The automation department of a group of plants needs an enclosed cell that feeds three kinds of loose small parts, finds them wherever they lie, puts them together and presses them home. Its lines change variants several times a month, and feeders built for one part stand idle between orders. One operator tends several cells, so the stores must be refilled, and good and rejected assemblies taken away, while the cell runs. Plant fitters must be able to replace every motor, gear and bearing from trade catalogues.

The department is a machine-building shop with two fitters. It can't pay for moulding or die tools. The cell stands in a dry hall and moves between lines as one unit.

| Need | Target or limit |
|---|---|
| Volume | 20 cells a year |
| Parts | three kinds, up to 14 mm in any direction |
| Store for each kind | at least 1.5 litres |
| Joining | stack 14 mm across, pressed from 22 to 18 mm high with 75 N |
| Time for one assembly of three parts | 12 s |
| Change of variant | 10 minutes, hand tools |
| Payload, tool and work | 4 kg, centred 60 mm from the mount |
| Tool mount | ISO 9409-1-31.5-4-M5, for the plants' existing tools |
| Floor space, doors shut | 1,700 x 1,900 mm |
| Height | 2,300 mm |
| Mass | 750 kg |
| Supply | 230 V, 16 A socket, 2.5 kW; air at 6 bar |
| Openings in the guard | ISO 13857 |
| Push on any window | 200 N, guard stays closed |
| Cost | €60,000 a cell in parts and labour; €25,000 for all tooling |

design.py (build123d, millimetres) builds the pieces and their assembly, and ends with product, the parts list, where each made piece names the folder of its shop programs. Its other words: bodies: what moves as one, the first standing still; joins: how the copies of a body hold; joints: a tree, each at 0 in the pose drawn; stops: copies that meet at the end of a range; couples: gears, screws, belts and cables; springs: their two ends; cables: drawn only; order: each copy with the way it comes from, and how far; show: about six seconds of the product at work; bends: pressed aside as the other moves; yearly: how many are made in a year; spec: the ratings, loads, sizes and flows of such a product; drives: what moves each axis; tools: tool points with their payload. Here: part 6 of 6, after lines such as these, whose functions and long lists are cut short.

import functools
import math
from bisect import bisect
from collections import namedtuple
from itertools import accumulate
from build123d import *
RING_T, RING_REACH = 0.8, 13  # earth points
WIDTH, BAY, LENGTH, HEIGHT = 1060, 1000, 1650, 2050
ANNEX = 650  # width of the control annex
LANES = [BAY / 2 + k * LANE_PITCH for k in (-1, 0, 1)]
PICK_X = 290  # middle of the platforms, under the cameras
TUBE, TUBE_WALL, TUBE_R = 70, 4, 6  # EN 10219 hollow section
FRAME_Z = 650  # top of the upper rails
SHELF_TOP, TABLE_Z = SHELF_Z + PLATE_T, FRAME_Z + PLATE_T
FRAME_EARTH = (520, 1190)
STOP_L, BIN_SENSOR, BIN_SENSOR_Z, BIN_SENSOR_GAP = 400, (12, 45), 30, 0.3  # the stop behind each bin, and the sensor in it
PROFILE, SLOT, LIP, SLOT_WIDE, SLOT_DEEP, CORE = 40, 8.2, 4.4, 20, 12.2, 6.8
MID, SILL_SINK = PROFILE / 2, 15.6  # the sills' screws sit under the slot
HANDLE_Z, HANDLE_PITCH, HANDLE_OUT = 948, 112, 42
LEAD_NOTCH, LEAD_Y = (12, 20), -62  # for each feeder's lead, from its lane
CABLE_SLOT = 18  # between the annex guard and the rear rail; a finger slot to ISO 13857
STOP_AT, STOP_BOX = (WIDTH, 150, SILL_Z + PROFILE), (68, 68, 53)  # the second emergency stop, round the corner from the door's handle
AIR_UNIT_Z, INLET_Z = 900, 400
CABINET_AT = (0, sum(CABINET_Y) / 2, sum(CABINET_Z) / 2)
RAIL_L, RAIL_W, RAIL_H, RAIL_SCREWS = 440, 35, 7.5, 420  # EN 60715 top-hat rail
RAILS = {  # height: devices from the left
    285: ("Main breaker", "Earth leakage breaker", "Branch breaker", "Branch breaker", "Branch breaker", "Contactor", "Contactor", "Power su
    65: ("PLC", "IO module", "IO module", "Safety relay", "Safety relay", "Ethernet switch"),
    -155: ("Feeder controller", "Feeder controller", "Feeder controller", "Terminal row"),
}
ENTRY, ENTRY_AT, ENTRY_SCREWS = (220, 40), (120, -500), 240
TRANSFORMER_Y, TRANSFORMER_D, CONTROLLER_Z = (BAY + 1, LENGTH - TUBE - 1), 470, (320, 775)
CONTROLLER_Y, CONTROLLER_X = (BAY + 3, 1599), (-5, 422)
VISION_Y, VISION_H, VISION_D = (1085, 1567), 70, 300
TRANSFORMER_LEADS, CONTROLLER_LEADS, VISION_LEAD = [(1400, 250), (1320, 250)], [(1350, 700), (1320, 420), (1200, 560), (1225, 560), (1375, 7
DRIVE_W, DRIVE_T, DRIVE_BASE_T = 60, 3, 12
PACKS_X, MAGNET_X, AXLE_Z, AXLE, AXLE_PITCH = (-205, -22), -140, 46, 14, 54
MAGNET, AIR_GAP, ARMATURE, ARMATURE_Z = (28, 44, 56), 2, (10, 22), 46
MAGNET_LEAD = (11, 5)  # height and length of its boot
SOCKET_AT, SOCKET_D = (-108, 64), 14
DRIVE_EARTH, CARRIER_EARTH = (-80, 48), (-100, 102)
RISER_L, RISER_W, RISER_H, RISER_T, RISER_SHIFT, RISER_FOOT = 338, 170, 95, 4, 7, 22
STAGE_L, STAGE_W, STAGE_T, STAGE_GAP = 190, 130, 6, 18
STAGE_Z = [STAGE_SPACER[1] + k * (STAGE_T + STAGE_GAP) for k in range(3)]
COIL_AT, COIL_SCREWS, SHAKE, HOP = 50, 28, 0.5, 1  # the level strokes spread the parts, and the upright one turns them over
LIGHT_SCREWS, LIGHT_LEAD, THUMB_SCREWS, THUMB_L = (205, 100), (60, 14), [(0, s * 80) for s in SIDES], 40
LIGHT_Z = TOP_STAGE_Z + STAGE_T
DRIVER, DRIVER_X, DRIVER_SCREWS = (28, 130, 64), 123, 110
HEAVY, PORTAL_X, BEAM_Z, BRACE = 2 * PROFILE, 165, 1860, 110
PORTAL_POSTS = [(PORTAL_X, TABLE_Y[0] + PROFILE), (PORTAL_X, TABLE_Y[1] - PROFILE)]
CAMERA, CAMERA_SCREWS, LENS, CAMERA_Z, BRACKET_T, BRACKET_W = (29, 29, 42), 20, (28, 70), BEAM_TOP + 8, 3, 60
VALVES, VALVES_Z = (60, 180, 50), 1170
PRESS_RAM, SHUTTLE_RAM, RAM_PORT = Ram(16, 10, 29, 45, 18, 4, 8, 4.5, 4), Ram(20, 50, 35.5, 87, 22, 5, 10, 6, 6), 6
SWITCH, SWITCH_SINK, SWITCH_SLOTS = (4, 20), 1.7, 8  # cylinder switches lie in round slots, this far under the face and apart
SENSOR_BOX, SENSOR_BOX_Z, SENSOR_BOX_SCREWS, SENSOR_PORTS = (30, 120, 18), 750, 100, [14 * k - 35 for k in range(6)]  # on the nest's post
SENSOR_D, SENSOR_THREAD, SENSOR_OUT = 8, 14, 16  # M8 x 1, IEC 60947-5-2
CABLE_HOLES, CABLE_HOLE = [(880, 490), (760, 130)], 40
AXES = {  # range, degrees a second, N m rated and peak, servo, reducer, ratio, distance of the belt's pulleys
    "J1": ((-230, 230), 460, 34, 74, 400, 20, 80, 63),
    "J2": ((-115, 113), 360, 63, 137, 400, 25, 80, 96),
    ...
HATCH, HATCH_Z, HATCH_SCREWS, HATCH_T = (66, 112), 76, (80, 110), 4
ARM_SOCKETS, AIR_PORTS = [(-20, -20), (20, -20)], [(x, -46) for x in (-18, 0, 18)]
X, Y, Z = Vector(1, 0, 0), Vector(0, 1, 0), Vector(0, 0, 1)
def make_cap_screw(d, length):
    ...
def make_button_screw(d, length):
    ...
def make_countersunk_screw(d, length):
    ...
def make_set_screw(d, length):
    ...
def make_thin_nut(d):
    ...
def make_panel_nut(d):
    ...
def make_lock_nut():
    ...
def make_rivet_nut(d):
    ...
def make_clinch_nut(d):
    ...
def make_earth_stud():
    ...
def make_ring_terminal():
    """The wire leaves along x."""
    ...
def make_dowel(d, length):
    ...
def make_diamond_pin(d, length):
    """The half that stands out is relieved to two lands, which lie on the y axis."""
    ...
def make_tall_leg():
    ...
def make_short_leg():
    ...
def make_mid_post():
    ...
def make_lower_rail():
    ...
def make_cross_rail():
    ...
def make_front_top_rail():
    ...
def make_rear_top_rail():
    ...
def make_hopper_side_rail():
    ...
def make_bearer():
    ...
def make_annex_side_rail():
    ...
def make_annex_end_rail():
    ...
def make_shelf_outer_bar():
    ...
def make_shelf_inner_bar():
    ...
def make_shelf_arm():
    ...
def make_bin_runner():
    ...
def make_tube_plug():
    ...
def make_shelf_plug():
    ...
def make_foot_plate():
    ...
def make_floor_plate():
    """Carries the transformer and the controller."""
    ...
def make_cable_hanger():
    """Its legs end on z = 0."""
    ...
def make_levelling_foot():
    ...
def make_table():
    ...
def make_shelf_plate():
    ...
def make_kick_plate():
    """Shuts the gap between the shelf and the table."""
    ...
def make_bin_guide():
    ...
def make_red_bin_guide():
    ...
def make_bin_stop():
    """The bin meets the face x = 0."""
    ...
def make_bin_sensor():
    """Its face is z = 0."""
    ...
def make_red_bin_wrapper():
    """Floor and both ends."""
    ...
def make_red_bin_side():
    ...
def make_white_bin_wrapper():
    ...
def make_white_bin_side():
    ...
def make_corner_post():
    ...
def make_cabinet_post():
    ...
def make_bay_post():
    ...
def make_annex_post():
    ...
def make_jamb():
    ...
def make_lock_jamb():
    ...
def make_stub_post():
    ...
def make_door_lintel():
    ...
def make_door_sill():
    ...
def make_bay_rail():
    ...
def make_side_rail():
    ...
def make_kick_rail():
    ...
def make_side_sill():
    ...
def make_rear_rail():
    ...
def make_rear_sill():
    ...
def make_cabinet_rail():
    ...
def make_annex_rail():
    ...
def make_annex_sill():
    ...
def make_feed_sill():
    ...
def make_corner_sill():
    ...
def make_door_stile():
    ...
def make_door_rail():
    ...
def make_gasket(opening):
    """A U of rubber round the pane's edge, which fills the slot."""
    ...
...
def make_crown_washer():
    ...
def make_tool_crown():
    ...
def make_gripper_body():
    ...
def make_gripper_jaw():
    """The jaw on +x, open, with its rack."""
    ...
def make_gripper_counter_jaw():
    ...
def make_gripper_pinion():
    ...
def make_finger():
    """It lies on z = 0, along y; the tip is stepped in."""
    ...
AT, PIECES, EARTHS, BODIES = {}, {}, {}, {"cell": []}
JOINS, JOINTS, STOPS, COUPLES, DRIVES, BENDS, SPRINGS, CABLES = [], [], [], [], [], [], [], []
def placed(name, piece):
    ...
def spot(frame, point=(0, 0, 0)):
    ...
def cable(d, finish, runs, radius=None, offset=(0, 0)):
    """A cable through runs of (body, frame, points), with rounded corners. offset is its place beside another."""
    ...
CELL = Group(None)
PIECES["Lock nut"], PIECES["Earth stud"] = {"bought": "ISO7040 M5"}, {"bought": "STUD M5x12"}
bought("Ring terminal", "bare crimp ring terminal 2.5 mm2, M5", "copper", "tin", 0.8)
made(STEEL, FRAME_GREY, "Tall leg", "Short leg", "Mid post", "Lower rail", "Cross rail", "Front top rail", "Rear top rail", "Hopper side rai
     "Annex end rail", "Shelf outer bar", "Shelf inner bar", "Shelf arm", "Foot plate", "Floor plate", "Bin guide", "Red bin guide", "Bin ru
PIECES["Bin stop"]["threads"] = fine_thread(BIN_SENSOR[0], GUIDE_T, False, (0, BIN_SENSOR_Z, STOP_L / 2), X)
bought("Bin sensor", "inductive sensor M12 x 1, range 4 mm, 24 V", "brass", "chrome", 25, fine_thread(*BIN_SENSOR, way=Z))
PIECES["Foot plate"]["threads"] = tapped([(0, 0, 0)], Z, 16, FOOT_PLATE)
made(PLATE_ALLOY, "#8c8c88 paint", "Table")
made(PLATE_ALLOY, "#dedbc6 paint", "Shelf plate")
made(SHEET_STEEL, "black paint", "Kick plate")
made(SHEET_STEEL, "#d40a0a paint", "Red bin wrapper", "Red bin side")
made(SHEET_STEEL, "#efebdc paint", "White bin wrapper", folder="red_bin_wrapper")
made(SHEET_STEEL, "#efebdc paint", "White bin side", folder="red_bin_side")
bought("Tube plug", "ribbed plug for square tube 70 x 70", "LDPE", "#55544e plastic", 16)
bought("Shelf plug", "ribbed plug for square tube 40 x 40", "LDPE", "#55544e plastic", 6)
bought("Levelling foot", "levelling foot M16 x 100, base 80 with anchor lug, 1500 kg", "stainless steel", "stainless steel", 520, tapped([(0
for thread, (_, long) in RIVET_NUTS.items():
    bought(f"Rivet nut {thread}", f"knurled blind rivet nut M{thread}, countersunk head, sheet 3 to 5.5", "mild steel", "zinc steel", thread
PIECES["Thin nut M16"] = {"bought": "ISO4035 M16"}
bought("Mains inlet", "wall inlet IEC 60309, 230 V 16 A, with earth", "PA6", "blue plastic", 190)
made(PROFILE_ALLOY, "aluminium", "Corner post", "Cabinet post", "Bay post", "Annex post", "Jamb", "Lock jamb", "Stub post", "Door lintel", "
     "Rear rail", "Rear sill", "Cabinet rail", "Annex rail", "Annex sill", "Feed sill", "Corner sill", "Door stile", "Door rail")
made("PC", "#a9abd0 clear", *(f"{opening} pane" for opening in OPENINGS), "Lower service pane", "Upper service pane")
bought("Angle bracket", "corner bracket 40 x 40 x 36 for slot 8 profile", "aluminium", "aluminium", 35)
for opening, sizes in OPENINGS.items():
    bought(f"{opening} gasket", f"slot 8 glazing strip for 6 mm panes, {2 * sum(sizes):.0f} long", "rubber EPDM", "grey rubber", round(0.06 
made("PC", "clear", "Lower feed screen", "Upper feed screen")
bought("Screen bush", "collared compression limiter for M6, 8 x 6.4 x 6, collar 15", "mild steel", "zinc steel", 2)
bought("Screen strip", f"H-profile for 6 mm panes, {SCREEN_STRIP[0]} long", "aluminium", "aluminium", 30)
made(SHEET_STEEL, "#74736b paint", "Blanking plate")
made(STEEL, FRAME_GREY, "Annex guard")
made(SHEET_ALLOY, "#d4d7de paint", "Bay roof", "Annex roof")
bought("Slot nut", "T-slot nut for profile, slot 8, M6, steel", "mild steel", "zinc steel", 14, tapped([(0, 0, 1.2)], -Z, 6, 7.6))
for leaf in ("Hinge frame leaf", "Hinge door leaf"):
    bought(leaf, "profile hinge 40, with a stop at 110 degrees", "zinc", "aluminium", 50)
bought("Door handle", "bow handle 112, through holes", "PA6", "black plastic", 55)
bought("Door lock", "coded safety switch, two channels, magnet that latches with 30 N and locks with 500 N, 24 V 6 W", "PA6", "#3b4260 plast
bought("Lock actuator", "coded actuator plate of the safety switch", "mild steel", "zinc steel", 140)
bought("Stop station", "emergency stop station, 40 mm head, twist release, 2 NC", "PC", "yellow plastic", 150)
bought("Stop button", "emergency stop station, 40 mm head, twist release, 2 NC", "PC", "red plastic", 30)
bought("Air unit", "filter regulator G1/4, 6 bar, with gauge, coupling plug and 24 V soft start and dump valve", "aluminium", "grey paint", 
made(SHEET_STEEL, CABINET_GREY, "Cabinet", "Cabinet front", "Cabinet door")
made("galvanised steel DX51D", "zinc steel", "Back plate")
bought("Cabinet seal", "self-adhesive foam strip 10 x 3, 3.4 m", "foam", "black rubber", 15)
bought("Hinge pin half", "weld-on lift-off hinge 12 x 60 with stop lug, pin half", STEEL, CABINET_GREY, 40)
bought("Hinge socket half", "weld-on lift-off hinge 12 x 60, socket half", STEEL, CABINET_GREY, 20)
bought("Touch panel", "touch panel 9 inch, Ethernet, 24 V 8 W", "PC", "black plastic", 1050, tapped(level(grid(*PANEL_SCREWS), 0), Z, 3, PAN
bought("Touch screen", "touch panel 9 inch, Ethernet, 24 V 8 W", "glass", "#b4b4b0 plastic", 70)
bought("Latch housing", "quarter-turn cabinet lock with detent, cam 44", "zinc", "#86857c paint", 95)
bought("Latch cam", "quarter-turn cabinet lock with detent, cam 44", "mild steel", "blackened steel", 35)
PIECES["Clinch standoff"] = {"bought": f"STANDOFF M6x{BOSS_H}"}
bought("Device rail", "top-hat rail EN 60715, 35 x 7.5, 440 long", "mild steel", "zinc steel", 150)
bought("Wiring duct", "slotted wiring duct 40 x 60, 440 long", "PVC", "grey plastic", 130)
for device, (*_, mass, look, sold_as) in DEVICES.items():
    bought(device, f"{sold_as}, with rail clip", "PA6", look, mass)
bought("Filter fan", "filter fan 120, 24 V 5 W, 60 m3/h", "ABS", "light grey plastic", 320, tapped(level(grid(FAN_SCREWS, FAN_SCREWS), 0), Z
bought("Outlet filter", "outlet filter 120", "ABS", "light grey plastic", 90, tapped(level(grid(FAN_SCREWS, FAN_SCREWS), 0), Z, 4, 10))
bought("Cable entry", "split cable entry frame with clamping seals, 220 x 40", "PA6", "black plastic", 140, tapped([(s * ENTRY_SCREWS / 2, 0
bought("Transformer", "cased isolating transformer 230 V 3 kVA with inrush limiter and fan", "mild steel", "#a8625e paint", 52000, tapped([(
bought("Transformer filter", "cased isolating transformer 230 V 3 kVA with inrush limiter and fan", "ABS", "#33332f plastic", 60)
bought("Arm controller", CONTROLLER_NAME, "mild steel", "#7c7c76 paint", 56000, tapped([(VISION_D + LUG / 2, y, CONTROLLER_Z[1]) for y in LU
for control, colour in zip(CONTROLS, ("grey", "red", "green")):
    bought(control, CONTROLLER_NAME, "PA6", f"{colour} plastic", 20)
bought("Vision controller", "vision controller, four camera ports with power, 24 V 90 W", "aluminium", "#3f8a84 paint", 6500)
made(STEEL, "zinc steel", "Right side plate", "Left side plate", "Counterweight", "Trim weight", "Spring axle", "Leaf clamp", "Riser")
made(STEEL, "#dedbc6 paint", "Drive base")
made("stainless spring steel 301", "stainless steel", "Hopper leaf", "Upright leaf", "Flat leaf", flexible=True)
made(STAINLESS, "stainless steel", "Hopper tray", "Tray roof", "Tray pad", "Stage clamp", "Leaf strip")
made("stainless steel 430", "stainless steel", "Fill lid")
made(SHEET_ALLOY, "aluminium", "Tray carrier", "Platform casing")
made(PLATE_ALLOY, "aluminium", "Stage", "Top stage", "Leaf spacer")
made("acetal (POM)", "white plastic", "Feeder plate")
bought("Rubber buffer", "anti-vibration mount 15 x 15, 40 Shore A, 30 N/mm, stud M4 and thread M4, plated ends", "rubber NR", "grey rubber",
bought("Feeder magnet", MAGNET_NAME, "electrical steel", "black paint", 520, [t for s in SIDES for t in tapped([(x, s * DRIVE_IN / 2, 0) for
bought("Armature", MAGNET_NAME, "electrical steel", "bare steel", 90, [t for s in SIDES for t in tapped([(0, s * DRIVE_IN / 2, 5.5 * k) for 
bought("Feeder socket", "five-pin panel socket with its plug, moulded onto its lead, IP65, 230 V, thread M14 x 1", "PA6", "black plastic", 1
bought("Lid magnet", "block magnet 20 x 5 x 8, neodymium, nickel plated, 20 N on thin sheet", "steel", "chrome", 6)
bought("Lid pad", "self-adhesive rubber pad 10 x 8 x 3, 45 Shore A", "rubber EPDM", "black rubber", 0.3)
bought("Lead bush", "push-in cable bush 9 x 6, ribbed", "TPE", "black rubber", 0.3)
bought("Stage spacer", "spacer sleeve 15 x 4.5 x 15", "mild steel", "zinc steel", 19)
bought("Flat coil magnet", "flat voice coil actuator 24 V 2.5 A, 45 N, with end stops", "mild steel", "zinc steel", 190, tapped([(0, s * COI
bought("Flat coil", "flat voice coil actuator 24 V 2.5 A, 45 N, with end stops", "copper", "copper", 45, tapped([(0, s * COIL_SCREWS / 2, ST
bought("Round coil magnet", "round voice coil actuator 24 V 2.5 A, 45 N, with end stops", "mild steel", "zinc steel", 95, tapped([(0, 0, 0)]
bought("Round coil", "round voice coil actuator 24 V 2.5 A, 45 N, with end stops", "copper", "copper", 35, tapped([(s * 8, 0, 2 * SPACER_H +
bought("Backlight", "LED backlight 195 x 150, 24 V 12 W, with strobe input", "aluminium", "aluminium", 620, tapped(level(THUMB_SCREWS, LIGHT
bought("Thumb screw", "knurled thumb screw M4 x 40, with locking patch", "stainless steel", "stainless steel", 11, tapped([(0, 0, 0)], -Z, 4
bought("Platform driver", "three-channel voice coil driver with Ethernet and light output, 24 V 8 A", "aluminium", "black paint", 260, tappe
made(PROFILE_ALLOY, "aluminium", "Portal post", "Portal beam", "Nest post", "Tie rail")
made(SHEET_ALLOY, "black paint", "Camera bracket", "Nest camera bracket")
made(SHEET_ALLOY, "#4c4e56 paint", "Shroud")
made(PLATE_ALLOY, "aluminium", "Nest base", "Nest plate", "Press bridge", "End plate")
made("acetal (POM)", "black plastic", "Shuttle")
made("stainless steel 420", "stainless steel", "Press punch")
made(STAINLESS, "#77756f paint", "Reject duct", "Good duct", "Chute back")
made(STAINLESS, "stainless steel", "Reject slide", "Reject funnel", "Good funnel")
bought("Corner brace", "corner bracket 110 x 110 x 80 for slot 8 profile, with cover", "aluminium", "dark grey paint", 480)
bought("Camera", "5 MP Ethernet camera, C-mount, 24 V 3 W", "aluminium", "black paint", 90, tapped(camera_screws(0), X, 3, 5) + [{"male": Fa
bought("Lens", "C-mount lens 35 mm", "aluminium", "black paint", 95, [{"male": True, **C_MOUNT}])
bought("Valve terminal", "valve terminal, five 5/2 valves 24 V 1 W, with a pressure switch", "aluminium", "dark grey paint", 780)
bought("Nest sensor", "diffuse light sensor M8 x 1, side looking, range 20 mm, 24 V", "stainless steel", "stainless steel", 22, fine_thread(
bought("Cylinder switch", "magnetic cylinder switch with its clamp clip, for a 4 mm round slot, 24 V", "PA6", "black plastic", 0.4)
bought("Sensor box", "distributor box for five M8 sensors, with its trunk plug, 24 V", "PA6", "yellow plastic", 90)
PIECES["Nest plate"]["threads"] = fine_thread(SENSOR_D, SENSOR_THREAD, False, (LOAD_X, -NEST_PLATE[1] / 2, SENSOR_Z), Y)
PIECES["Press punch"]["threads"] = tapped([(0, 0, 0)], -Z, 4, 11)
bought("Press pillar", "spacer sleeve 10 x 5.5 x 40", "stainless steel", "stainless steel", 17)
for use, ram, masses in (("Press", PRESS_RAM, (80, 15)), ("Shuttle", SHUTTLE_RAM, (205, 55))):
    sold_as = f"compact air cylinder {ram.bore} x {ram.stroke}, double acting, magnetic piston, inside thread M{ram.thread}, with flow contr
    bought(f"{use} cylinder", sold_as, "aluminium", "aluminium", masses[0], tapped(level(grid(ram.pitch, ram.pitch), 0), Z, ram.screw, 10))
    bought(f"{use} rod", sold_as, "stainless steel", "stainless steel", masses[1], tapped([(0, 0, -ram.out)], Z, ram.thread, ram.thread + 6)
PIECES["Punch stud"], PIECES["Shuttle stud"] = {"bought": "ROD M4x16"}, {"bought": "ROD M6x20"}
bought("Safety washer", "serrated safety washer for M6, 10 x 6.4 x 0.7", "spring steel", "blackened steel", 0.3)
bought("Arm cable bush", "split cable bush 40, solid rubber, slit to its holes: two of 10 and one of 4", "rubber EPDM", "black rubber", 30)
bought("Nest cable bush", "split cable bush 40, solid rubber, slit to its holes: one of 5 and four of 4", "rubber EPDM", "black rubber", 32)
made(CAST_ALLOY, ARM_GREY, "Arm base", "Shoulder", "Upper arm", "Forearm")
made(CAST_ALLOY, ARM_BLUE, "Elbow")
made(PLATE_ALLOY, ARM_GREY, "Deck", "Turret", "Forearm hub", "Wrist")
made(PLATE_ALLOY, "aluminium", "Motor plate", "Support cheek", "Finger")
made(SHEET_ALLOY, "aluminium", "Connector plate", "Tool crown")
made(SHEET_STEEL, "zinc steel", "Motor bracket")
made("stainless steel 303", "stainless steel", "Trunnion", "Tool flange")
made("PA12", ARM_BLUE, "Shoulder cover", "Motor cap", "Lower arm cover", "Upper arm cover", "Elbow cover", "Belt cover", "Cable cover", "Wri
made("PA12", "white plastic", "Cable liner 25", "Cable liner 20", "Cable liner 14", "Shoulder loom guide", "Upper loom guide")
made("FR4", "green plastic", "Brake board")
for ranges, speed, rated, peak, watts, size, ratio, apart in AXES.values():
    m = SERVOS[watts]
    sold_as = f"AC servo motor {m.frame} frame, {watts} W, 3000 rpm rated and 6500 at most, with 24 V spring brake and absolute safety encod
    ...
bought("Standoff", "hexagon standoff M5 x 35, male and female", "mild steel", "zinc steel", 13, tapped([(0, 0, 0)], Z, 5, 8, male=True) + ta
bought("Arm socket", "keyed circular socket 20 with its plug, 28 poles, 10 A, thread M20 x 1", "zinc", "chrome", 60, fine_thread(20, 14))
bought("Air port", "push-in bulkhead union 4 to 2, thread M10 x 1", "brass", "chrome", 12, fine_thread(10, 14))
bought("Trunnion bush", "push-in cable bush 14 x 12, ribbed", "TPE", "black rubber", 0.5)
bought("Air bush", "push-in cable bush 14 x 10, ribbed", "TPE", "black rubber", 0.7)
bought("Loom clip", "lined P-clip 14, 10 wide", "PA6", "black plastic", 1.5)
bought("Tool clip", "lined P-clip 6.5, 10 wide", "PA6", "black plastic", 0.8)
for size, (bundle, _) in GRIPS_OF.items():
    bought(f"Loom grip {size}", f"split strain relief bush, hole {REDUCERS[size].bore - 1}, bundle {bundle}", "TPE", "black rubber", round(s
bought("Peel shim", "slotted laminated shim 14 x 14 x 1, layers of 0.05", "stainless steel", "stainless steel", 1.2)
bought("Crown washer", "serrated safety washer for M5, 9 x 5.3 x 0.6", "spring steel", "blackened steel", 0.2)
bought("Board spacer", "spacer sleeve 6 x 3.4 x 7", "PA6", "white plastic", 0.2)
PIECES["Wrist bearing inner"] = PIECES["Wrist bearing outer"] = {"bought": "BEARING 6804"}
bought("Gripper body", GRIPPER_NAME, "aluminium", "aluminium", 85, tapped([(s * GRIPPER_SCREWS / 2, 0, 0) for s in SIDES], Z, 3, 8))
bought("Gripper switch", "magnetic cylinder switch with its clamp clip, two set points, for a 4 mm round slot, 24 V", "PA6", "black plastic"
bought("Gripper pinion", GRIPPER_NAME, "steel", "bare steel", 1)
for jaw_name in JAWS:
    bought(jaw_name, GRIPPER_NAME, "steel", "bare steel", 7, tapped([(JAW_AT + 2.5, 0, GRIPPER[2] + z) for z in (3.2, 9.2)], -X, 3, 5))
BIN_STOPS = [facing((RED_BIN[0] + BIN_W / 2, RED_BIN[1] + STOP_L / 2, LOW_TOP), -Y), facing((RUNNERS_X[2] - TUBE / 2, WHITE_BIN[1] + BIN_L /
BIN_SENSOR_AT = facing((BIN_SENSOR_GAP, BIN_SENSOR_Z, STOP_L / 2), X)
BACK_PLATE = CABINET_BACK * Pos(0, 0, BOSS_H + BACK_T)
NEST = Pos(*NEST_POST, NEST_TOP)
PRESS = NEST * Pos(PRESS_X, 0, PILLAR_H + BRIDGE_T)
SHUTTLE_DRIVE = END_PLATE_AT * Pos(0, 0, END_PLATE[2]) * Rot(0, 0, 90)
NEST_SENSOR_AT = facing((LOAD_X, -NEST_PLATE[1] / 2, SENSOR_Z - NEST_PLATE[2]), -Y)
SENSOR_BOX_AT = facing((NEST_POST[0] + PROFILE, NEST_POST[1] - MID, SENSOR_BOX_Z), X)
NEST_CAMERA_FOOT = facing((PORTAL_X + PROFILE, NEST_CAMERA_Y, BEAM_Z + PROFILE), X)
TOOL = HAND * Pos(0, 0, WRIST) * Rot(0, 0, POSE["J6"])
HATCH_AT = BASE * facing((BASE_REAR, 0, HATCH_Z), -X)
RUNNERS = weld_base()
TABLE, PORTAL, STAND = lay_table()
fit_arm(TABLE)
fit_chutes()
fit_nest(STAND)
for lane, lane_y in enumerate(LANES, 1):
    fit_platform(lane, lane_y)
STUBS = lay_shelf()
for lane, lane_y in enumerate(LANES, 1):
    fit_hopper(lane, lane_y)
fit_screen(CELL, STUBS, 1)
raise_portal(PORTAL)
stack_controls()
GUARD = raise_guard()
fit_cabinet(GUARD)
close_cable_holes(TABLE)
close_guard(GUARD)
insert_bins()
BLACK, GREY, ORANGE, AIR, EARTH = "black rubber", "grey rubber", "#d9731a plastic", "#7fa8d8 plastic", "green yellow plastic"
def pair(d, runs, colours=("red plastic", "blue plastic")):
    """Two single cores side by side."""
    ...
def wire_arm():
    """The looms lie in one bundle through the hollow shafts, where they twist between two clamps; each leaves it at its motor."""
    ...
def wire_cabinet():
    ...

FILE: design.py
def wire_cell(spots):
    ports, sill, clear_z = iter(range(-100, 101, 10)), CABINET_AT[2] + ENTRY_AT[1], FRAME_Z - TUBE - 20

    def lead(d, finish, route, start=None):
        """From a terminal, down in front of the duct, out through the entry and on along route."""
        u = ENTRY_AT[0] + next(ports)
        first = [(*start, 74), (start[0], -330, 74)] if start else [(u / 2 + 50, list(RAILS)[-1], RAIL_H + 45), (u / 2 + 50, list(RAILS)[-1], 95)]
        cable(d, finish, [("cell", BACK_PLATE, [*first, (u, -400, 85), (u, ENTRY_AT[1], 85)]), ("cell", Location(), [(route[0][0], CABINET_AT[1] - u, sill), *route])])

    run = lambda d, finish, *points: cable(d, finish, [("cell", Location(), points)])
    in_slot = lambda x: [(x, y, FRAME_Z - TUBE - CABLE_SLOT / 2) for y in (BAY + 60, BAY - TUBE)]
    outside = lambda x, z: [(x, BAY + 60, sill), *in_slot(x), (x, BAY - 130, z)]  # over the annex guard, under the rear rail
    to_gland = lambda face, y, z, top=sill: [(face + 70, y, top), (face + 70, y, z), (face, y, z)]
    lead(10, BLACK, to_gland(TRANSFORMER_D, *TRANSFORMER_LEADS[0]))
    lead(8, GREY, to_gland(CONTROLLER_X[1], *CONTROLLER_LEADS[0]))
    lead(6, "yellow plastic", to_gland(CONTROLLER_X[1], *CONTROLLER_LEADS[4]))
    lead(6, GREY, to_gland(VISION_D, *VISION_LEAD, sill - 60))
    lead(4, EARTH, [(FRAME_EARTH[0] + 45, FRAME_EARTH[1], sill), *(spot(EARTHS["frame"], (out, 0, 0)) for out in (45 - RING_REACH, 0))])
    lead(5, GREY, [*outside(520, 515), (ANNEX + 42, BAY - 130, 515), (ANNEX + 42, BAY + MID + 36, 515), (ANNEX + 42, BAY + MID + 36, AIR_UNIT_Z - 20)])
    lead(10, BLACK, [*outside(570, 280), (ANNEX + 30, BAY - 130, 280), (ANNEX + 30, BAY + MID, 280), (ANNEX + 30, BAY + MID, INLET_Z - 42)])
    lead(5, "yellow plastic", [*outside(550, clear_z), (WIDTH - 95, BAY - 130, clear_z), (WIDTH - 95, STOP_AT[1], clear_z), (WIDTH + 26, STOP_AT[1], clear_z), (WIDTH + 26, STOP_AT[1], STOP_AT[2] - STOP_BOX[0] / 2)])
    for x, stop in zip((540, 600), BIN_STOPS):
        plug, behind = (Vector(spot(stop * BIN_SENSOR_AT, (0, 0, BIN_SENSOR[1] + out))) for out in (0, 60))
        lead(4, BLACK, [*outside(x, plug.Z), (behind.X, BAY - 130, plug.Z), behind, plug])
    ring_end, beyond = (Vector(spot(EARTHS["arm"], (out, 0, 0))) for out in (0, 30))
    riser = Vector(CABLE_HOLES[0][0] + 12, CABLE_HOLES[0][1], 0)
    lead(4, EARTH, [*outside(580, clear_z), (riser.X, BAY - 130, clear_z), riser + Z * clear_z, riser + Z * beyond.Z, beyond, ring_end])
    lead(5, "yellow plastic", [(590, BAY + 60, sill), (590, BAY + 60, TABLE_Z + 3), (590, 925, TABLE_Z + 3), (WIDTH - 57, 925, TABLE_Z + 3), (WIDTH - 57, 110, TABLE_Z + 3), (WIDTH - 57, 110, HANDLE_Z + 95), (WIDTH - 57, 72, HANDLE_Z + 95), (WIDTH - 57, 72, HANDLE_Z + 72)])
    to_nest = lambda k: [(930 + 8 * k, BAY - 130, clear_z), (930 + 8 * k, 140 - 5 * k, clear_z), *((CABLE_HOLES[1][0] + 5 * k - 10, 140 - 5 * k, z) for z in (clear_z, 740))]
    plugs = [Vector(spot(SENSOR_BOX_AT, (0, y, SENSOR_BOX[2] + 20))) for y in SENSOR_PORTS]
    lead(5, BLACK, [*outside(530, clear_z), *to_nest(0)[:-1], (*to_nest(0)[-1][:2], TABLE_Z + 12), (to_nest(0)[-1][0], plugs[0].Y, plugs[0].Z), plugs[0]])
    to_plug = lambda k, y: [(plugs[k].X + 14, y, plugs[k].Z), plugs[k] + X * 14, plugs[k]]
    tail, behind = (Vector(spot(NEST * NEST_SENSOR_AT, (0, 0, SENSOR_OUT + out))) for out in (0, 14))
    run(3, BLACK, tail, behind, (behind.X, behind.Y, plugs[1].Z), *to_plug(1, behind.Y))
    for k, (frame, ram) in enumerate(((PRESS, PRESS_RAM), (SHUTTLE_DRIVE, SHUTTLE_RAM))):
        for n, (x, y, z) in enumerate(switch_seats(ram)):
            port, front = 2 + 2 * k + n, 84 + 4 * n
            tail, behind = (Vector(spot(frame, (x, y, along))) for along in (z + SWITCH[1], ram.length + 10 + 4 * n))
            run(2.5, BLACK, tail, behind, (behind.X, front, behind.Z), (behind.X, front, plugs[port].Z), *to_plug(port, front))
    valve = lambda k: (PORTAL_X + PROFILE + VALVES[2], PORTAL_POSTS[1][1], VALVES_Z + 26 * k)
    lead(6, GREY, [(320, BAY + 60, sill), (320, valve(2)[1], valve(2)[2]), valve(2)])
    for k, y in enumerate(LANES):
        x = RISER_L / 2 + PICK_X + RISER_SHIFT + 7 + 9 * k
        lead(7, GREY, [(x, BAY + 50, sill), (x, BAY + 50, TABLE_Z + 5), (x, y, TABLE_Z + 5), (PICK_X + DRIVER_X, y, TABLE_Z + 5), (PICK_X + DRIVER_X, y, TABLE_Z + RISER_H - 14)])
        wire_platform(k + 1, Pos(PICK_X, y, TABLE_Z + RISER_H))
    for k, y in enumerate(LANES):
        x, plug = 88 + 9 * k, Vector(SOCKET_AT[0], y - DRIVE_W / 2 - 24, SHELF_TOP + SOCKET_AT[1])
        way_in = [(250, BAY + 40, sill), (250, BAY + 40, 815), (x, BAY + 40, 815), (x, 900, 815), (x, 840, 695), (x, y + LEAD_Y, 695), (x, y + LEAD_Y, 812), (-30, y + LEAD_Y, 812)]
        lead(5, BLACK, [*way_in, plug - Y * 20 + Vector(40, 0, -20), plug - Y * 20, plug], spots["Feeder controller"][k])
        inside, coil = (SOCKET_AT[0], 12 - DRIVE_W / 2, SOCKET_AT[1]), spot(leaning(MAGNET_X), (MAGNET[0] / 2 - 3 + MAGNET_LEAD[1], 0, MAGNET_LEAD[0]))
        cable(5, BLACK, [("cell", Pos(0, y, SHELF_TOP), [inside, (inside[0], 0, inside[2]), coil])])
        ring_end = EARTHS[f"drive {k + 1}"]
        cable(1.8, EARTH, [("cell", Pos(0, y, SHELF_TOP), [inside, (inside[0], -4, inside[2]), (DRIVE_EARTH[0], -4, 76)]), ("cell", ring_end, [(14, 0, 3), (0, 0, 0)])])
        cable(2.5, EARTH, [("cell", ring_end, [(0, 0, 0), (14, 0, 3), (22, 8, 14)]), (f"hopper {k + 1}", EARTHS[f"hopper {k + 1}"], [(18, 0, 3), (0, 0, 0)])])
    run(10, BLACK, *to_gland(TRANSFORMER_D, *TRANSFORMER_LEADS[1], CONTROLLER_LEADS[1][1])[::-1], (CONTROLLER_X[1], *CONTROLLER_LEADS[1]))
    for k, (y, z) in enumerate(ARM_SOCKETS):
        gland = CONTROLLER_LEADS[2 + k]
        hole, end = Vector(*CABLE_HOLES[0], 0) + Y * (14 * k - 7), Vector(spot(HATCH_AT, (y, z, HATCH_T + 48)))
        run(10, BLACK, (CONTROLLER_X[1], *gland), (480 + 14 * k, *gland), *in_slot(480 + 14 * k), (480 + 14 * k, 780 + 14 * k, clear_z), (hole.X, 780 + 14 * k, clear_z), hole + Z * clear_z, hole + Z * end.Z, end + X * 30, end)
    for k, camera in enumerate([Pos(PICK_X, y, CAMERA_Z) for y in LANES] + [NEST_CAMERA_FOOT * nest_camera_frames()[1]]):
        x, top = 255 + 6 * k, CAMERA[2] + 14
        drop = [(x, spot(camera)[1] + 60, HEIGHT - 25), (x, 935, HEIGHT - 25), (x + 12, 935, 810), (x + 12, VISION_Y[0], 810)]
        cable(5, "#2f7d4f plastic", [("cell", camera, [(0, 0, top), (0, 0, top + 21)]), ("cell", Location(), drop)])

    run(8, AIR, (ANNEX + 42, BAY - 7, AIR_UNIT_Z - 20), (ANNEX + 42, BAY - 7, AIR_UNIT_Z - 70), (ANNEX + 42, BAY + MID, AIR_UNIT_Z - 150), (ANNEX + 42, BAY + MID, 530), (ANNEX + 42, BAY - 130, 530), *outside(510, 530)[::-1], (228, BAY - 60, 1000), (228, PORTAL_POSTS[1][1], VALVES_Z - VALVES[1] / 2 + 20))
    for k, port in enumerate(AIR_PORTS):
        end, x = Vector(spot(HATCH_AT, (*port, HATCH_T + 12))), 505 + 6 * k
        run(4, AIR, valve(k - 2), (x, *valve(k - 2)[1:]), (x, valve(0)[1], TABLE_Z + 4), (x, 620 + 6 * k, TABLE_Z + 4), (end.X + 30 + 6 * k, 620 + 6 * k, TABLE_Z + 4), end + X * (30 + 6 * k), end)
    ends = [Vector(spot(frame, port)) for frame, ram in ((PRESS, PRESS_RAM), (SHUTTLE_DRIVE, SHUTTLE_RAM)) for port in ram_ports(ram, 12)]
    for k, end in enumerate(ends):
        start = Vector(valve(1 + k // 2)) + Y * (16 * (k % 2) - 8)
        last = [(730, 90, 780), (end.X - 24, 90, 780), end - X * 24] if k < 2 else [end - Z * 40]
        run(4, AIR, start, start + X * (170 + 8 * k), *outside(443 + 6 * k, clear_z - 14), *to_nest(k + 1), *last, end)


def wire_platform(n, top):
    face, lid = DRIVER_X - DRIVER[0] / 2, DRIVER[2]
    z = [height + STAGE_T + 7 for height in STAGE_Z]
    pair(1.6, [("cell", top, [(face, 50, z[0]), (-COIL_AT, 50, z[0]), (-COIL_AT, 22, z[0])])])
    pair(1.6, [("cell", top, [(face, 10, z[1])]), (f"platform {n} x", top, [(COIL_AT + 22, 10, z[1])])])
    pair(1.6, [("cell", top, [(DRIVER_X, 0, lid), (DRIVER_X, 0, z[2])]), (f"platform {n} y", top, [(20, 0, z[2])])])
    pair(1.6, [("cell", top, [(DRIVER_X, LIGHT_LEAD[1], lid), (DRIVER_X, LIGHT_LEAD[1], z[2])]), (f"platform {n} z", top, [(*LIGHT_LEAD, z[2]), (*LIGHT_LEAD, LIGHT_Z)])])


wire_arm()
wire_cell(wire_cabinet())


if __name__ == "__main__":
    assembly = Compound(children=[
        *placed("Lower rail", make_lower_rail()),  # Lower rail
        *placed("Tall leg", make_tall_leg()),  # Tall leg
        *placed("Short leg", make_short_leg()),  # Short leg
        *placed("Mid post", make_mid_post()),  # Mid post
        *placed("Front top rail", make_front_top_rail()),  # Front top rail
        *placed("Foot plate", make_foot_plate()),  # Foot plate
        *placed("Rear top rail", make_rear_top_rail()),  # Rear top rail
        *placed("Cross rail", make_cross_rail()),  # Cross rail
        *placed("Hopper side rail", make_hopper_side_rail()),  # Hopper side rail
        *placed("Shelf inner bar", make_shelf_inner_bar()),  # Shelf inner bar
        *placed("Bearer", make_bearer()),  # Bearer
        *placed("Cable hanger", make_cable_hanger()),  # Cable hanger
        *placed("Shelf arm", make_shelf_arm()),  # Shelf arm
        *placed("Shelf outer bar", make_shelf_outer_bar()),  # Shelf outer bar
        *placed("Annex side rail", make_annex_side_rail()),  # Annex side rail
        *placed("Annex end rail", make_annex_end_rail()),  # Annex end rail
        *placed("Floor plate", make_floor_plate()),  # Floor plate
        *placed("Bin guide", make_bin_guide()),  # Bin guide
        *placed("Bin runner", make_bin_runner()),  # Bin runner
        *placed("Red bin guide", make_red_bin_guide()),  # Red bin guide
        *placed("Bin stop", make_bin_stop()),  # Bin stop
        *placed("Button screw M5x16", make_button_screw(5, 16)),  # Button screw M5x16
        *placed("Ring terminal", make_ring_terminal()),  # Ring terminal
        *placed("Lock nut", make_lock_nut()),  # Lock nut
        *placed("Rivet nut 8", make_rivet_nut(8)),  # Rivet nut 8
        *placed("Rivet nut 6", make_rivet_nut(6)),  # Rivet nut 6
        *placed("Tube plug", make_tube_plug()),  # Tube plug
        *placed("Shelf plug", make_shelf_plug()),  # Shelf plug
        *placed("Levelling foot", make_levelling_foot()),  # Levelling foot
        *placed("Thin nut M16", make_thin_nut(16)),  # Thin nut M16
        *placed("Bin sensor", make_bin_sensor()),  # Bin sensor
        *placed("Panel nut 12", make_panel_nut(12)),  # Panel nut 12
        *placed("Table", make_table()),  # Table
        *placed("Portal post", make_portal_post()),  # Portal post
        *placed("Nest post", make_nest_post()),  # Nest post
        *placed("Countersunk screw M8x35", make_countersunk_screw(8, 35)),  # Countersunk screw M8x35
        *placed("Button screw M8x40", make_button_screw(8, 40)),  # Button screw M8x40
        *placed("Servo 400 stator", make_servo_stator(400)),  # Servo 400 stator
        *placed("Servo 400 rotor", make_servo_rotor(400)),  # Servo 400 rotor
        *placed("Servo 400 brake", make_servo_brake(400)),  # Servo 400 brake
        *placed("Servo 400 encoder", make_servo_encoder(400)),  # Servo 400 encoder
        *placed("Reducer 20 housing", make_reducer_housing(20)),  # Reducer 20 housing
        *placed("Reducer 20 output", make_reducer_output(20)),  # Reducer 20 output
        *placed("Reducer 20 input", make_reducer_input(20)),  # Reducer 20 input
        *placed("Deck", make_deck()),  # Deck
        *placed("Reducer 20 pulley", make_reducer_pulley(20)),  # Reducer 20 pulley
        *placed("Cap screw M3x14", make_cap_screw(3, 14)),  # Cap screw M3x14
        *placed("Standoff", make_standoff()),  # Standoff
        *placed("Motor plate", make_motor_plate()),  # Motor plate
        *placed("Button screw M5x12", make_button_screw(5, 12)),  # Button screw M5x12
        *placed("Motor pulley 44", make_motor_pulley(44)),  # Motor pulley 44
        *placed("Set screw M4x8", make_set_screw(4, 8)),  # Set screw M4x8
        *placed("Cap screw M5x14", make_cap_screw(5, 14)),  # Cap screw M5x14
        *placed("Belt 258", make_belt(258)),  # Belt 258
        *placed("Loom clip", make_loom_clip()),  # Loom clip
        *placed("Cap screw M5x10", make_cap_screw(5, 10)),  # Cap screw M5x10
        *placed("Arm base", make_arm_base()),  # Arm base
        *placed("Cap screw M5x16", make_cap_screw(5, 16)),  # Cap screw M5x16
        *placed("Connector plate", make_connector_plate()),  # Connector plate
        *placed("Arm socket", make_arm_socket()),  # Arm socket
        *placed("Panel nut 20", make_panel_nut(20)),  # Panel nut 20
        *placed("Air port", make_air_port()),  # Air port
        *placed("Panel nut 10", make_panel_nut(10)),  # Panel nut 10
        *placed("Board spacer", make_board_spacer()),  # Board spacer
        *placed("Brake board", make_brake_board()),  # Brake board
        *placed("Button screw M3x12", make_button_screw(3, 12)),  # Button screw M3x12
        *placed("Button screw M4x10", make_button_screw(4, 10)),  # Button screw M4x10
        *placed("Turret", make_turret()),  # Turret
        *placed("Countersunk screw M4x12", make_countersunk_screw(4, 12)),  # Countersunk screw M4x12
        *placed("Cable liner 20", make_cable_liner(20)),  # Cable liner 20
        *placed("Dowel 5x12", make_dowel(5, 12)),  # Dowel 5x12
        *placed("Diamond pin 5x12", make_diamond_pin(5, 12)),  # Diamond pin 5x12
        *placed("Reducer 25 housing", make_reducer_housing(25)),  # Reducer 25 housing
        *placed("Reducer 25 output", make_reducer_output(25)),  # Reducer 25 output
        *placed("Reducer 25 input", make_reducer_input(25)),  # Reducer 25 input
        *placed("Shoulder", make_shoulder()),  # Shoulder
        *placed("Reducer 25 pulley", make_reducer_pulley(25)),  # Reducer 25 pulley
        *placed("Cap screw M4x16", make_cap_screw(4, 16)),  # Cap screw M4x16
        *placed("Motor pulley 60", make_motor_pulley(60)),  # Motor pulley 60
        *placed("Belt 372", make_belt(372)),  # Belt 372
        *placed("Shoulder loom guide", make_shoulder_loom_guide()),  # Shoulder loom guide
        *placed("Button screw M4x30", make_button_screw(4, 30)),  # Button screw M4x30
        *placed("Motor cap", make_motor_cap()),  # Motor cap
        *placed("Cap screw M3x12", make_cap_screw(3, 12)),  # Cap screw M3x12
        *placed("Shoulder cover", make_shoulder_cover()),  # Shoulder cover
        *placed("Cap screw M6x25", make_cap_screw(6, 25)),  # Cap screw M6x25
        *placed("Servo 200 stator", make_servo_stator(200)),  # Servo 200 stator
        *placed("Servo 200 rotor", make_servo_rotor(200)),  # Servo 200 rotor
        *placed("Servo 200 brake", make_servo_brake(200)),  # Servo 200 brake
        *placed("Servo 200 encoder", make_servo_encoder(200)),  # Servo 200 encoder
        *placed("Upper arm", make_upper_arm()),  # Upper arm
        *placed("Button screw M5x14", make_button_screw(5, 14)),  # Button screw M5x14
        *placed("Belt 432", make_belt(432)),  # Belt 432
        *placed("Cable liner 25", make_cable_liner(25)),  # Cable liner 25
        *placed("Upper loom guide", make_upper_loom_guide()),  # Upper loom guide
        *placed("Button screw M4x35", make_button_screw(4, 35)),  # Button screw M4x35
        *placed("Lower arm cover", make_lower_arm_cover()),  # Lower arm cover
        *placed("Upper arm cover", make_upper_arm_cover()),  # Upper arm cover
        *placed("Servo 100 stator", make_servo_stator(100)),  # Servo 100 stator
        *placed("Servo 100 rotor", make_servo_rotor(100)),  # Servo 100 rotor
        *placed("Servo 100 brake", make_servo_brake(100)),  # Servo 100 brake
        *placed("Servo 100 encoder", make_servo_encoder(100)),  # Servo 100 encoder
        *placed("Reducer 14 housing", make_reducer_housing(14)),  # Reducer 14 housing
        *placed("Reducer 14 output", make_reducer_output(14)),  # Reducer 14 output
        *placed("Reducer 14 input", make_reducer_input(14)),  # Reducer 14 input
        *placed("Elbow", make_elbow()),  # Elbow
        *placed("Reducer 14 pulley", make_reducer_pulley(14)),  # Reducer 14 pulley
        *placed("Cap screw M4x14", make_cap_screw(4, 14)),  # Cap screw M4x14
        *placed("Loom grip 20", make_loom_grip(20)),  # Loom grip 20
        *placed("Motor bracket", make_motor_bracket()),  # Motor bracket
        *placed("Motor pulley 34", make_motor_pulley(34)),  # Motor pulley 34
        *placed("Peel shim", make_peel_shim()),  # Peel shim
        *placed("Button screw M4x12", make_button_screw(4, 12)),  # Button screw M4x12
        *placed("Belt 186", make_belt(186)),  # Belt 186
        *placed("Elbow cover", make_elbow_cover()),  # Elbow cover
        *placed("Forearm hub", make_forearm_hub()),  # Forearm hub
        *placed("Cable liner 14", make_cable_liner(14)),  # Cable liner 14
        *placed("Loom grip 14", make_loom_grip(14)),  # Loom grip 14
        *placed("Servo 50 stator", make_servo_stator(50)),  # Servo 50 stator
        *placed("Servo 50 rotor", make_servo_rotor(50)),  # Servo 50 rotor
        *placed("Servo 50 brake", make_servo_brake(50)),  # Servo 50 brake
        *placed("Servo 50 encoder", make_servo_encoder(50)),  # Servo 50 encoder
        *placed("Reducer 11 housing", make_reducer_housing(11)),  # Reducer 11 housing
        *placed("Reducer 11 output", make_reducer_output(11)),  # Reducer 11 output
        *placed("Reducer 11 input", make_reducer_input(11)),  # Reducer 11 input
        *placed("Servo 30 stator", make_servo_stator(30)),  # Servo 30 stator
        *placed("Servo 30 rotor", make_servo_rotor(30)),  # Servo 30 rotor
        *placed("Servo 30 brake", make_servo_brake(30)),  # Servo 30 brake
        *placed("Servo 30 encoder", make_servo_encoder(30)),  # Servo 30 encoder
        *placed("Wrist gear housing", make_wrist_gear_housing()),  # Wrist gear housing
        *placed("Wrist gear output", make_wrist_gear_output()),  # Wrist gear output
        *placed("Wrist gear input", make_wrist_gear_input()),  # Wrist gear input
        *placed("Forearm", make_forearm()),  # Forearm
        *placed("Reducer 11 pulley", make_reducer_pulley(11)),  # Reducer 11 pulley
        *placed("Belt 282", make_belt(282)),  # Belt 282
        *placed("Belt cover", make_belt_cover()),  # Belt cover
        *placed("Wrist", make_wrist()),  # Wrist
        *placed("Wrist cap", make_wrist_cap()),  # Wrist cap
        *placed("Cap screw M3x10", make_cap_screw(3, 10)),  # Cap screw M3x10
        *placed("Trunnion", make_trunnion()),  # Trunnion
        *placed("Wrist bearing inner", make_wrist_bearing_inner()),  # Wrist bearing inner
        *placed("Wrist bearing outer", make_wrist_bearing_outer()),  # Wrist bearing outer
        *placed("Trunnion bush", make_trunnion_bush()),  # Trunnion bush
        *placed("Support cheek", make_support_cheek()),  # Support cheek
        *placed("Air bush", make_air_bush()),  # Air bush
        *placed("Countersunk screw M4x16", make_countersunk_screw(4, 16)),  # Countersunk screw M4x16
        *placed("Cable cover", make_cable_cover()),  # Cable cover
        *placed("Tool flange", make_tool_flange()),  # Tool flange
        *placed("Dowel 5x8", make_dowel(5, 8)),  # Dowel 5x8
        *placed("Tool crown", make_tool_crown()),  # Tool crown
        *placed("Tool clip", make_tool_clip()),  # Tool clip
        *placed("Button screw M4x6", make_button_screw(4, 6)),  # Button screw M4x6
        *placed("Gripper body", make_gripper_body()),  # Gripper body
        *placed("Gripper jaw", make_gripper_jaw()),  # Gripper jaw
        *placed("Gripper counter jaw", make_gripper_counter_jaw()),  # Gripper counter jaw
        *placed("Gripper pinion", make_gripper_pinion()),  # Gripper pinion
        *placed("Gripper switch", make_gripper_switch()),  # Gripper switch
        *placed("Finger", make_finger()),  # Finger
        *placed("Cap screw M3x8", make_cap_screw(3, 8)),  # Cap screw M3x8
        *placed("Button screw M3x10", make_button_screw(3, 10)),  # Button screw M3x10
        *placed("Crown washer", make_crown_washer()),  # Crown washer
        *placed("Button screw M5x10", make_button_screw(5, 10)),  # Button screw M5x10
        *placed("Dowel 12x20", make_dowel(12, 20)),  # Dowel 12x20
        *placed("Diamond pin 12x20", make_diamond_pin(12, 20)),  # Diamond pin 12x20
        *placed("Cap screw M10x30", make_cap_screw(10, 30)),  # Cap screw M10x30
        *placed("Arm cable bush", make_arm_cable_bush()),  # Arm cable bush
        *placed("Nest cable bush", make_nest_cable_bush()),  # Nest cable bush
        *placed("Reject slide", make_reject_slide()),  # Reject slide
        *placed("Button screw M6x10", make_button_screw(6, 10)),  # Button screw M6x10
        *placed("Chute back", make_chute_back()),  # Chute back
        *placed("Reject duct", make_reject_duct()),  # Reject duct
        *placed("Reject funnel", make_reject_funnel()),  # Reject funnel
        *placed("Good duct", make_good_duct()),  # Good duct
        *placed("Good funnel", make_good_funnel()),  # Good funnel
        *placed("Sensor box", make_sensor_box()),  # Sensor box
        *placed("Slot nut", make_slot_nut()),  # Slot nut
        *placed("Cap screw M6x20", make_cap_screw(6, 20)),  # Cap screw M6x20
        *placed("Nest base", make_nest_base()),  # Nest base
        *placed("Countersunk screw M8x25", make_countersunk_screw(8, 25)),  # Countersunk screw M8x25
        *placed("Dowel 8x20", make_dowel(8, 20)),  # Dowel 8x20
        *placed("Diamond pin 8x20", make_diamond_pin(8, 20)),  # Diamond pin 8x20
        *placed("Press bridge", make_press_bridge()),  # Press bridge
        *placed("Press cylinder", make_press_cylinder()),  # Press cylinder
        *placed("Press rod", make_press_rod()),  # Press rod
        *placed("Cylinder switch", make_cylinder_switch()),  # Cylinder switch
        *placed("Punch stud", make_punch_stud()),  # Punch stud
        *placed("Press punch", make_press_punch()),  # Press punch
        *placed("End plate", make_end_plate()),  # End plate
        *placed("Shuttle cylinder", make_shuttle_cylinder()),  # Shuttle cylinder
        *placed("Shuttle rod", make_shuttle_rod()),  # Shuttle rod
        *placed("Countersunk screw M5x12", make_countersunk_screw(5, 12)),  # Countersunk screw M5x12
        *placed("Shuttle stud", make_shuttle_stud()),  # Shuttle stud
        *placed("Shuttle", make_shuttle()),  # Shuttle
        *placed("Nest plate", make_nest_plate()),  # Nest plate
        *placed("Nest sensor", make_nest_sensor()),  # Nest sensor
        *placed("Panel nut 8", make_panel_nut(8)),  # Panel nut 8
        *placed("Press pillar", make_press_pillar()),  # Press pillar
        *placed("Cap screw M5x60", make_cap_screw(5, 60)),  # Cap screw M5x60
        *placed("Cap screw M6x35", make_cap_screw(6, 35)),  # Cap screw M6x35
        *placed("Stage", make_stage()),  # Stage
        *placed("Flat coil magnet", make_flat_coil_magnet()),  # Flat coil magnet
        *placed("Flat coil", make_flat_coil()),  # Flat coil
        *placed("Upright leaf", make_upright_leaf()),  # Upright leaf
        *placed("Stage clamp", make_stage_clamp()),  # Stage clamp
        *placed("Round coil magnet", make_round_coil_magnet()),  # Round coil magnet
        *placed("Round coil", make_round_coil()),  # Round coil
        *placed("Top stage", make_top_stage()),  # Top stage
        *placed("Lead bush", make_lead_bush()),  # Lead bush
        *placed("Leaf spacer", make_leaf_spacer()),  # Leaf spacer
        *placed("Flat leaf", make_flat_leaf()),  # Flat leaf
        *placed("Leaf strip", make_leaf_strip()),  # Leaf strip
        *placed("Button screw M3x16", make_button_screw(3, 16)),  # Button screw M3x16
        *placed("Countersunk screw M3x10", make_countersunk_screw(3, 10)),  # Countersunk screw M3x10
        *placed("Riser", make_riser()),  # Riser
        *placed("Clinch nut 4", make_clinch_nut(4)),  # Clinch nut 4
        *placed("Stage spacer", make_stage_spacer()),  # Stage spacer
        *placed("Cap screw M4x25", make_cap_screw(4, 25)),  # Cap screw M4x25
        *placed("Platform driver", make_platform_driver()),  # Platform driver
        *placed("Platform casing", make_platform_casing()),  # Platform casing
        *placed("Backlight", make_backlight()),  # Backlight
        *placed("Feeder plate", make_feeder_plate()),  # Feeder plate
        *placed("Thumb screw", make_thumb_screw()),  # Thumb screw
        *placed("Cap screw M6x16", make_cap_screw(6, 16)),  # Cap screw M6x16
        *placed("Shelf plate", make_shelf_plate()),  # Shelf plate
        *placed("Corner post", make_corner_post()),  # Corner post
        *placed("Cabinet post", make_cabinet_post()),  # Cabinet post
        *placed("Stub post", make_stub_post()),  # Stub post
        *placed("Kick plate", make_kick_plate()),  # Kick plate
        *placed("Lower feed screen", make_lower_feed_screen()),  # Lower feed screen
        *placed("Screen bush", make_screen_bush()),  # Screen bush
        *placed("Screen strip", make_screen_strip()),  # Screen strip
        *placed("Button screw M6x16", make_button_screw(6, 16)),  # Button screw M6x16
        *placed("Countersunk screw M6x35", make_countersunk_screw(6, 35)),  # Countersunk screw M6x35
        *placed("Kick rail", make_kick_rail()),  # Kick rail
        *placed("Button screw M6x45", make_button_screw(6, 45)),  # Button screw M6x45
        *placed("Drive base", make_drive_base()),  # Drive base
        *placed("Countersunk screw M6x25", make_countersunk_screw(6, 25)),  # Countersunk screw M6x25
        *placed("Rubber buffer", make_rubber_buffer()),  # Rubber buffer
        *placed("Right side plate", make_right_side_plate()),  # Right side plate
        *placed("Feeder socket", make_feeder_socket()),  # Feeder socket
        *placed("Panel nut 14", make_panel_nut(14)),  # Panel nut 14
        *placed("Hopper leaf", make_hopper_leaf()),  # Hopper leaf
        *placed("Spring axle", make_spring_axle()),  # Spring axle
        *placed("Leaf clamp", make_leaf_clamp()),  # Leaf clamp
        *placed("Feeder magnet", make_feeder_magnet()),  # Feeder magnet
        *placed("Armature", make_armature()),  # Armature
        *placed("Counterweight", make_counterweight()),  # Counterweight
        *placed("Left side plate", make_left_side_plate()),  # Left side plate
        *placed("Trim weight", make_trim_weight()),  # Trim weight
        *placed("Button screw M8x20", make_button_screw(8, 20)),  # Button screw M8x20
        *placed("Hopper tray", make_hopper_tray()),  # Hopper tray
        *placed("Tray roof", make_tray_roof()),  # Tray roof
        *placed("Tray pad", make_tray_pad()),  # Tray pad
        *placed("Lid magnet", make_lid_magnet()),  # Lid magnet
        *placed("Tray carrier", make_tray_carrier()),  # Tray carrier
        *placed("Cap screw M4x8", make_cap_screw(4, 8)),  # Cap screw M4x8
        *placed("Fill lid", make_fill_lid()),  # Fill lid
        *placed("Lid pad", make_lid_pad()),  # Lid pad
        *placed("Upper feed screen", make_upper_feed_screen()),  # Upper feed screen
        *placed("Portal beam", make_portal_beam()),  # Portal beam
        *placed("Corner brace", make_corner_brace()),  # Corner brace
        *placed("Tie rail", make_tie_rail()),  # Tie rail
        *placed("Safety washer", make_safety_washer()),  # Safety washer
        *placed("Button screw M6x40", make_button_screw(6, 40)),  # Button screw M6x40
        *placed("Shroud", make_shroud()),  # Shroud
        *placed("Button screw M6x12", make_button_screw(6, 12)),  # Button screw M6x12
        *placed("Camera bracket", make_camera_bracket()),  # Camera bracket
        *placed("Camera", make_camera()),  # Camera
        *placed("Cap screw M3x6", make_cap_screw(3, 6)),  # Cap screw M3x6
        *placed("Lens", make_lens()),  # Lens
        *placed("Button screw M6x14", make_button_screw(6, 14)),  # Button screw M6x14
        *placed("Nest camera bracket", make_nest_camera_bracket()),  # Nest camera bracket
        *placed("Valve terminal", make_valve_terminal()),  # Valve terminal
        *placed("Cap screw M6x18", make_cap_screw(6, 18)),  # Cap screw M6x18
        *placed("Transformer", make_transformer()),  # Transformer
        *placed("Transformer filter", make_transformer_filter()),  # Transformer filter
        *placed("Cap screw M6x10", make_cap_screw(6, 10)),  # Cap screw M6x10
        *placed("Arm controller", make_arm_controller()),  # Arm controller
        *placed("Main switch", make_main_switch()),  # Main switch
        *placed("Panel stop", make_panel_stop()),  # Panel stop
        *placed("Reset button", make_reset_button()),  # Reset button
        *placed("Cap screw M6x12", make_cap_screw(6, 12)),  # Cap screw M6x12
        *placed("Vision controller", make_vision_controller()),  # Vision controller
        *placed("Annex post", make_annex_post()),  # Annex post
        *placed("Bay post", make_bay_post()),  # Bay post
        *placed("Door sill", make_door_sill()),  # Door sill
        *placed("Jamb", make_jamb()),  # Jamb
        *placed("Corner sill", make_corner_sill()),  # Corner sill
        *placed("Corner pane", make_corner_pane()),  # Corner pane
        *placed("Corner gasket", make_gasket("Corner")),  # Corner gasket
        *placed("Door lintel", make_door_lintel()),  # Door lintel
        *placed("Side rail", make_side_rail()),  # Side rail
        *placed("Lock jamb", make_lock_jamb()),  # Lock jamb
        *placed("Side sill", make_side_sill()),  # Side sill
        *placed("Side pane", make_side_pane()),  # Side pane
        *placed("Side gasket", make_gasket("Side")),  # Side gasket
        *placed("Rear sill", make_rear_sill()),  # Rear sill
        *placed("Rear pane", make_rear_pane()),  # Rear pane
        *placed("Rear gasket", make_gasket("Rear")),  # Rear gasket
        *placed("Rear rail", make_rear_rail()),  # Rear rail
        *placed("Cabinet rail", make_cabinet_rail()),  # Cabinet rail
        *placed("Feed sill", make_feed_sill()),  # Feed sill
        *placed("Feed pane", make_feed_pane()),  # Feed pane
        *placed("Feed gasket", make_gasket("Feed")),  # Feed gasket
        *placed("Bay rail", make_bay_rail()),  # Bay rail
        *placed("Hopper pane", make_hopper_pane()),  # Hopper pane
        *placed("Hopper gasket", make_gasket("Hopper")),  # Hopper gasket
        *placed("Annex rail", make_annex_rail()),  # Annex rail
        *placed("Angle bracket", make_angle_bracket()),  # Angle bracket
        *placed("Annex sill", make_annex_sill()),  # Annex sill
        *placed("Annex lower pane", make_annex_lower_pane()),  # Annex lower pane

        *placed("Annex lower gasket", make_gasket("Annex lower")),  # Annex lower gasket
        *placed("Annex upper pane", make_annex_upper_pane()),  # Annex upper pane
        *placed("Annex upper gasket", make_gasket("Annex upper")),  # Annex upper gasket
        *placed("Blanking plate", make_blanking_plate()),  # Blanking plate
        *placed("Annex guard", make_annex_guard()),  # Annex guard
        *placed("Back plate", make_back_plate()),  # Back plate
        *placed("Device rail", make_device_rail()),  # Device rail
        *placed("Button screw M4x8", make_button_screw(4, 8)),  # Button screw M4x8
        *placed("Main breaker", make_rail_device("Main breaker")),  # Main breaker
        *placed("Earth leakage breaker", make_rail_device("Earth leakage breaker")),  # Earth leakage breaker
        *placed("Branch breaker", make_rail_device("Branch breaker")),  # Branch breaker
        *placed("Contactor", make_rail_device("Contactor")),  # Contactor
        *placed("Power supply", make_rail_device("Power supply")),  # Power supply
        *placed("PLC", make_rail_device("PLC")),  # PLC
        *placed("IO module", make_rail_device("IO module")),  # IO module
        *placed("Safety relay", make_rail_device("Safety relay")),  # Safety relay
        *placed("Ethernet switch", make_rail_device("Ethernet switch")),  # Ethernet switch
        *placed("Feeder controller", make_rail_device("Feeder controller")),  # Feeder controller
        *placed("Terminal row", make_rail_device("Terminal row")),  # Terminal row
        *placed("Wiring duct", make_wiring_duct()),  # Wiring duct
        *placed("Cabinet", make_cabinet()),  # Cabinet
        *placed("Cabinet front", make_cabinet_front()),  # Cabinet front
        *placed("Clinch standoff", make_clinch_standoff()),  # Clinch standoff
        *placed("Earth stud", make_earth_stud()),  # Earth stud
        *placed("Hinge pin half", make_hinge_pin_half()),  # Hinge pin half
        *placed("Cabinet seal", make_cabinet_seal()),  # Cabinet seal
        *placed("Filter fan", make_filter_fan()),  # Filter fan
        *placed("Outlet filter", make_outlet_filter()),  # Outlet filter
        *placed("Cable entry", make_cable_entry()),  # Cable entry
        *placed("Cabinet door", make_cabinet_door()),  # Cabinet door
        *placed("Hinge socket half", make_hinge_socket_half()),  # Hinge socket half
        *placed("Clinch nut 3", make_clinch_nut(3)),  # Clinch nut 3
        *placed("Touch panel", make_touch_panel()),  # Touch panel
        *placed("Touch screen", make_touch_screen()),  # Touch screen
        *placed("Latch housing", make_latch_housing()),  # Latch housing
        *placed("Latch cam", make_latch_cam()),  # Latch cam
        *placed("Lower service pane", make_lower_service_pane()),  # Lower service pane
        *placed("Upper service pane", make_upper_service_pane()),  # Upper service pane
        *placed("Bay roof", make_bay_roof()),  # Bay roof
        *placed("Annex roof", make_annex_roof()),  # Annex roof
        *placed("Door lock", make_door_lock()),  # Door lock
        *placed("Door stile", make_door_stile()),  # Door stile
        *placed("Door rail", make_door_rail()),  # Door rail
        *placed("Door pane", make_door_pane()),  # Door pane
        *placed("Door gasket", make_gasket("Door")),  # Door gasket
        *placed("Door handle", make_door_handle()),  # Door handle
        *placed("Lock actuator", make_lock_actuator()),  # Lock actuator
        *placed("Countersunk screw M6x16", make_countersunk_screw(6, 16)),  # Countersunk screw M6x16
        *placed("Hinge frame leaf", make_hinge_frame_leaf()),  # Hinge frame leaf
        *placed("Hinge door leaf", make_hinge_door_leaf()),  # Hinge door leaf
        *placed("Stop station", make_stop_station()),  # Stop station
        *placed("Stop button", make_stop_button()),  # Stop button
        *placed("Mains inlet", make_mains_inlet()),  # Mains inlet
        *placed("Air unit", make_air_unit()),  # Air unit
        *placed("Red bin wrapper", make_red_bin_wrapper()),  # Red bin wrapper
        *placed("Red bin side", make_red_bin_side()),  # Red bin side
        *placed("White bin wrapper", make_white_bin_wrapper()),  # White bin wrapper
        *placed("White bin side", make_white_bin_side()),  # White bin side
    ])

def arm_at(*angles):
    return dict(zip(AXES, angles))


def shaken(way):
    """Hoppers and platforms at one end of their strokes."""
    return {name: way * stroke for n in (1, 2, 3) for name, stroke in ((f"hopper {n}", 0.9), (f"platform {n} x", 0.45), (f"platform {n} z", 0.9))}


OVER_PLATFORM, OVER_NEST, AT_NEST = arm_at(-31.4, 118, -16.5, 9.5, 94.5, -65), arm_at(72, 128, -32, 21, 82, 2), arm_at(72, 138.1, -27.5, 26.1, 68.2, -6)
SHOW = [
    {"move": {"J2": 45, **shaken(1)}, "seconds": 0.25},
    {"move": {"J2": 90, **shaken(-1)}, "seconds": 0.25},
    {"move": {**OVER_PLATFORM, **shaken(0)}, "seconds": 0.5},
    {"move": arm_at(-31.4, 125.7, -13.2, 10.3, 83.7, -67), "seconds": 0.25},  # pick
    {"move": {"jaw 1": 1.5}, "seconds": 0.15},
    {"move": OVER_PLATFORM, "seconds": 0.25},
    {"move": arm_at(72, 121, -43, 18, 99, 8), "seconds": 0.7},
    {"move": OVER_NEST, "seconds": 0.2},
    {"move": AT_NEST, "seconds": 0.25},  # place
    {"move": {"jaw 1": 0}, "seconds": 0.15},
    {"move": OVER_NEST, "seconds": 0.25},
    {"move": {"shuttle": SHUTTLE_RAM.stroke}, "seconds": 0.3},
    {"move": {"press": PRESS_RAM.stroke}, "seconds": 0.2},  # join
    {"move": {"press": 0}, "seconds": 0.2},
    {"move": {"shuttle": 0}, "seconds": 0.3},
    {"move": AT_NEST, "seconds": 0.25},
    {"move": {"jaw 1": 1.5}, "seconds": 0.15},
    {"move": OVER_NEST, "seconds": 0.25},
    {"move": arm_at(96, 121, -16.5, 23, 76, -8), "seconds": 0.4},  # over the good chute
    {"move": {"jaw 1": 0}, "seconds": 0.15},
    {"move": arm_at(96, 109, -31, 18.5, 100, 3), "seconds": 0.25},
    {"move": arm_at(0, 90, 0, 0, 0, 0), "seconds": 0.6},
    {"move": {"J2": 0}, "seconds": 0.5},
]
product = {
    "name": "Enclosed flexible assembly cell",
    "yearly": 20,
    "pieces": PIECES,
    "bodies": BODIES,
    "joins": JOINS,
    "joints": JOINTS,
    "stops": STOPS,
    "couples": COUPLES,
    "drives": DRIVES,
    "bends": BENDS,
    "springs": SPRINGS,
    "cables": CABLES,
    "order": CELL.order(),
    "tools": [{"on": "Tool flange-1", "at": spot(TOOL), "payload_kg": 4}],
    "show": SHOW,
    "spec": {"size": [None, None, HEIGHT], "grams": 650000, "volts": 230, "watts": 2500},
}
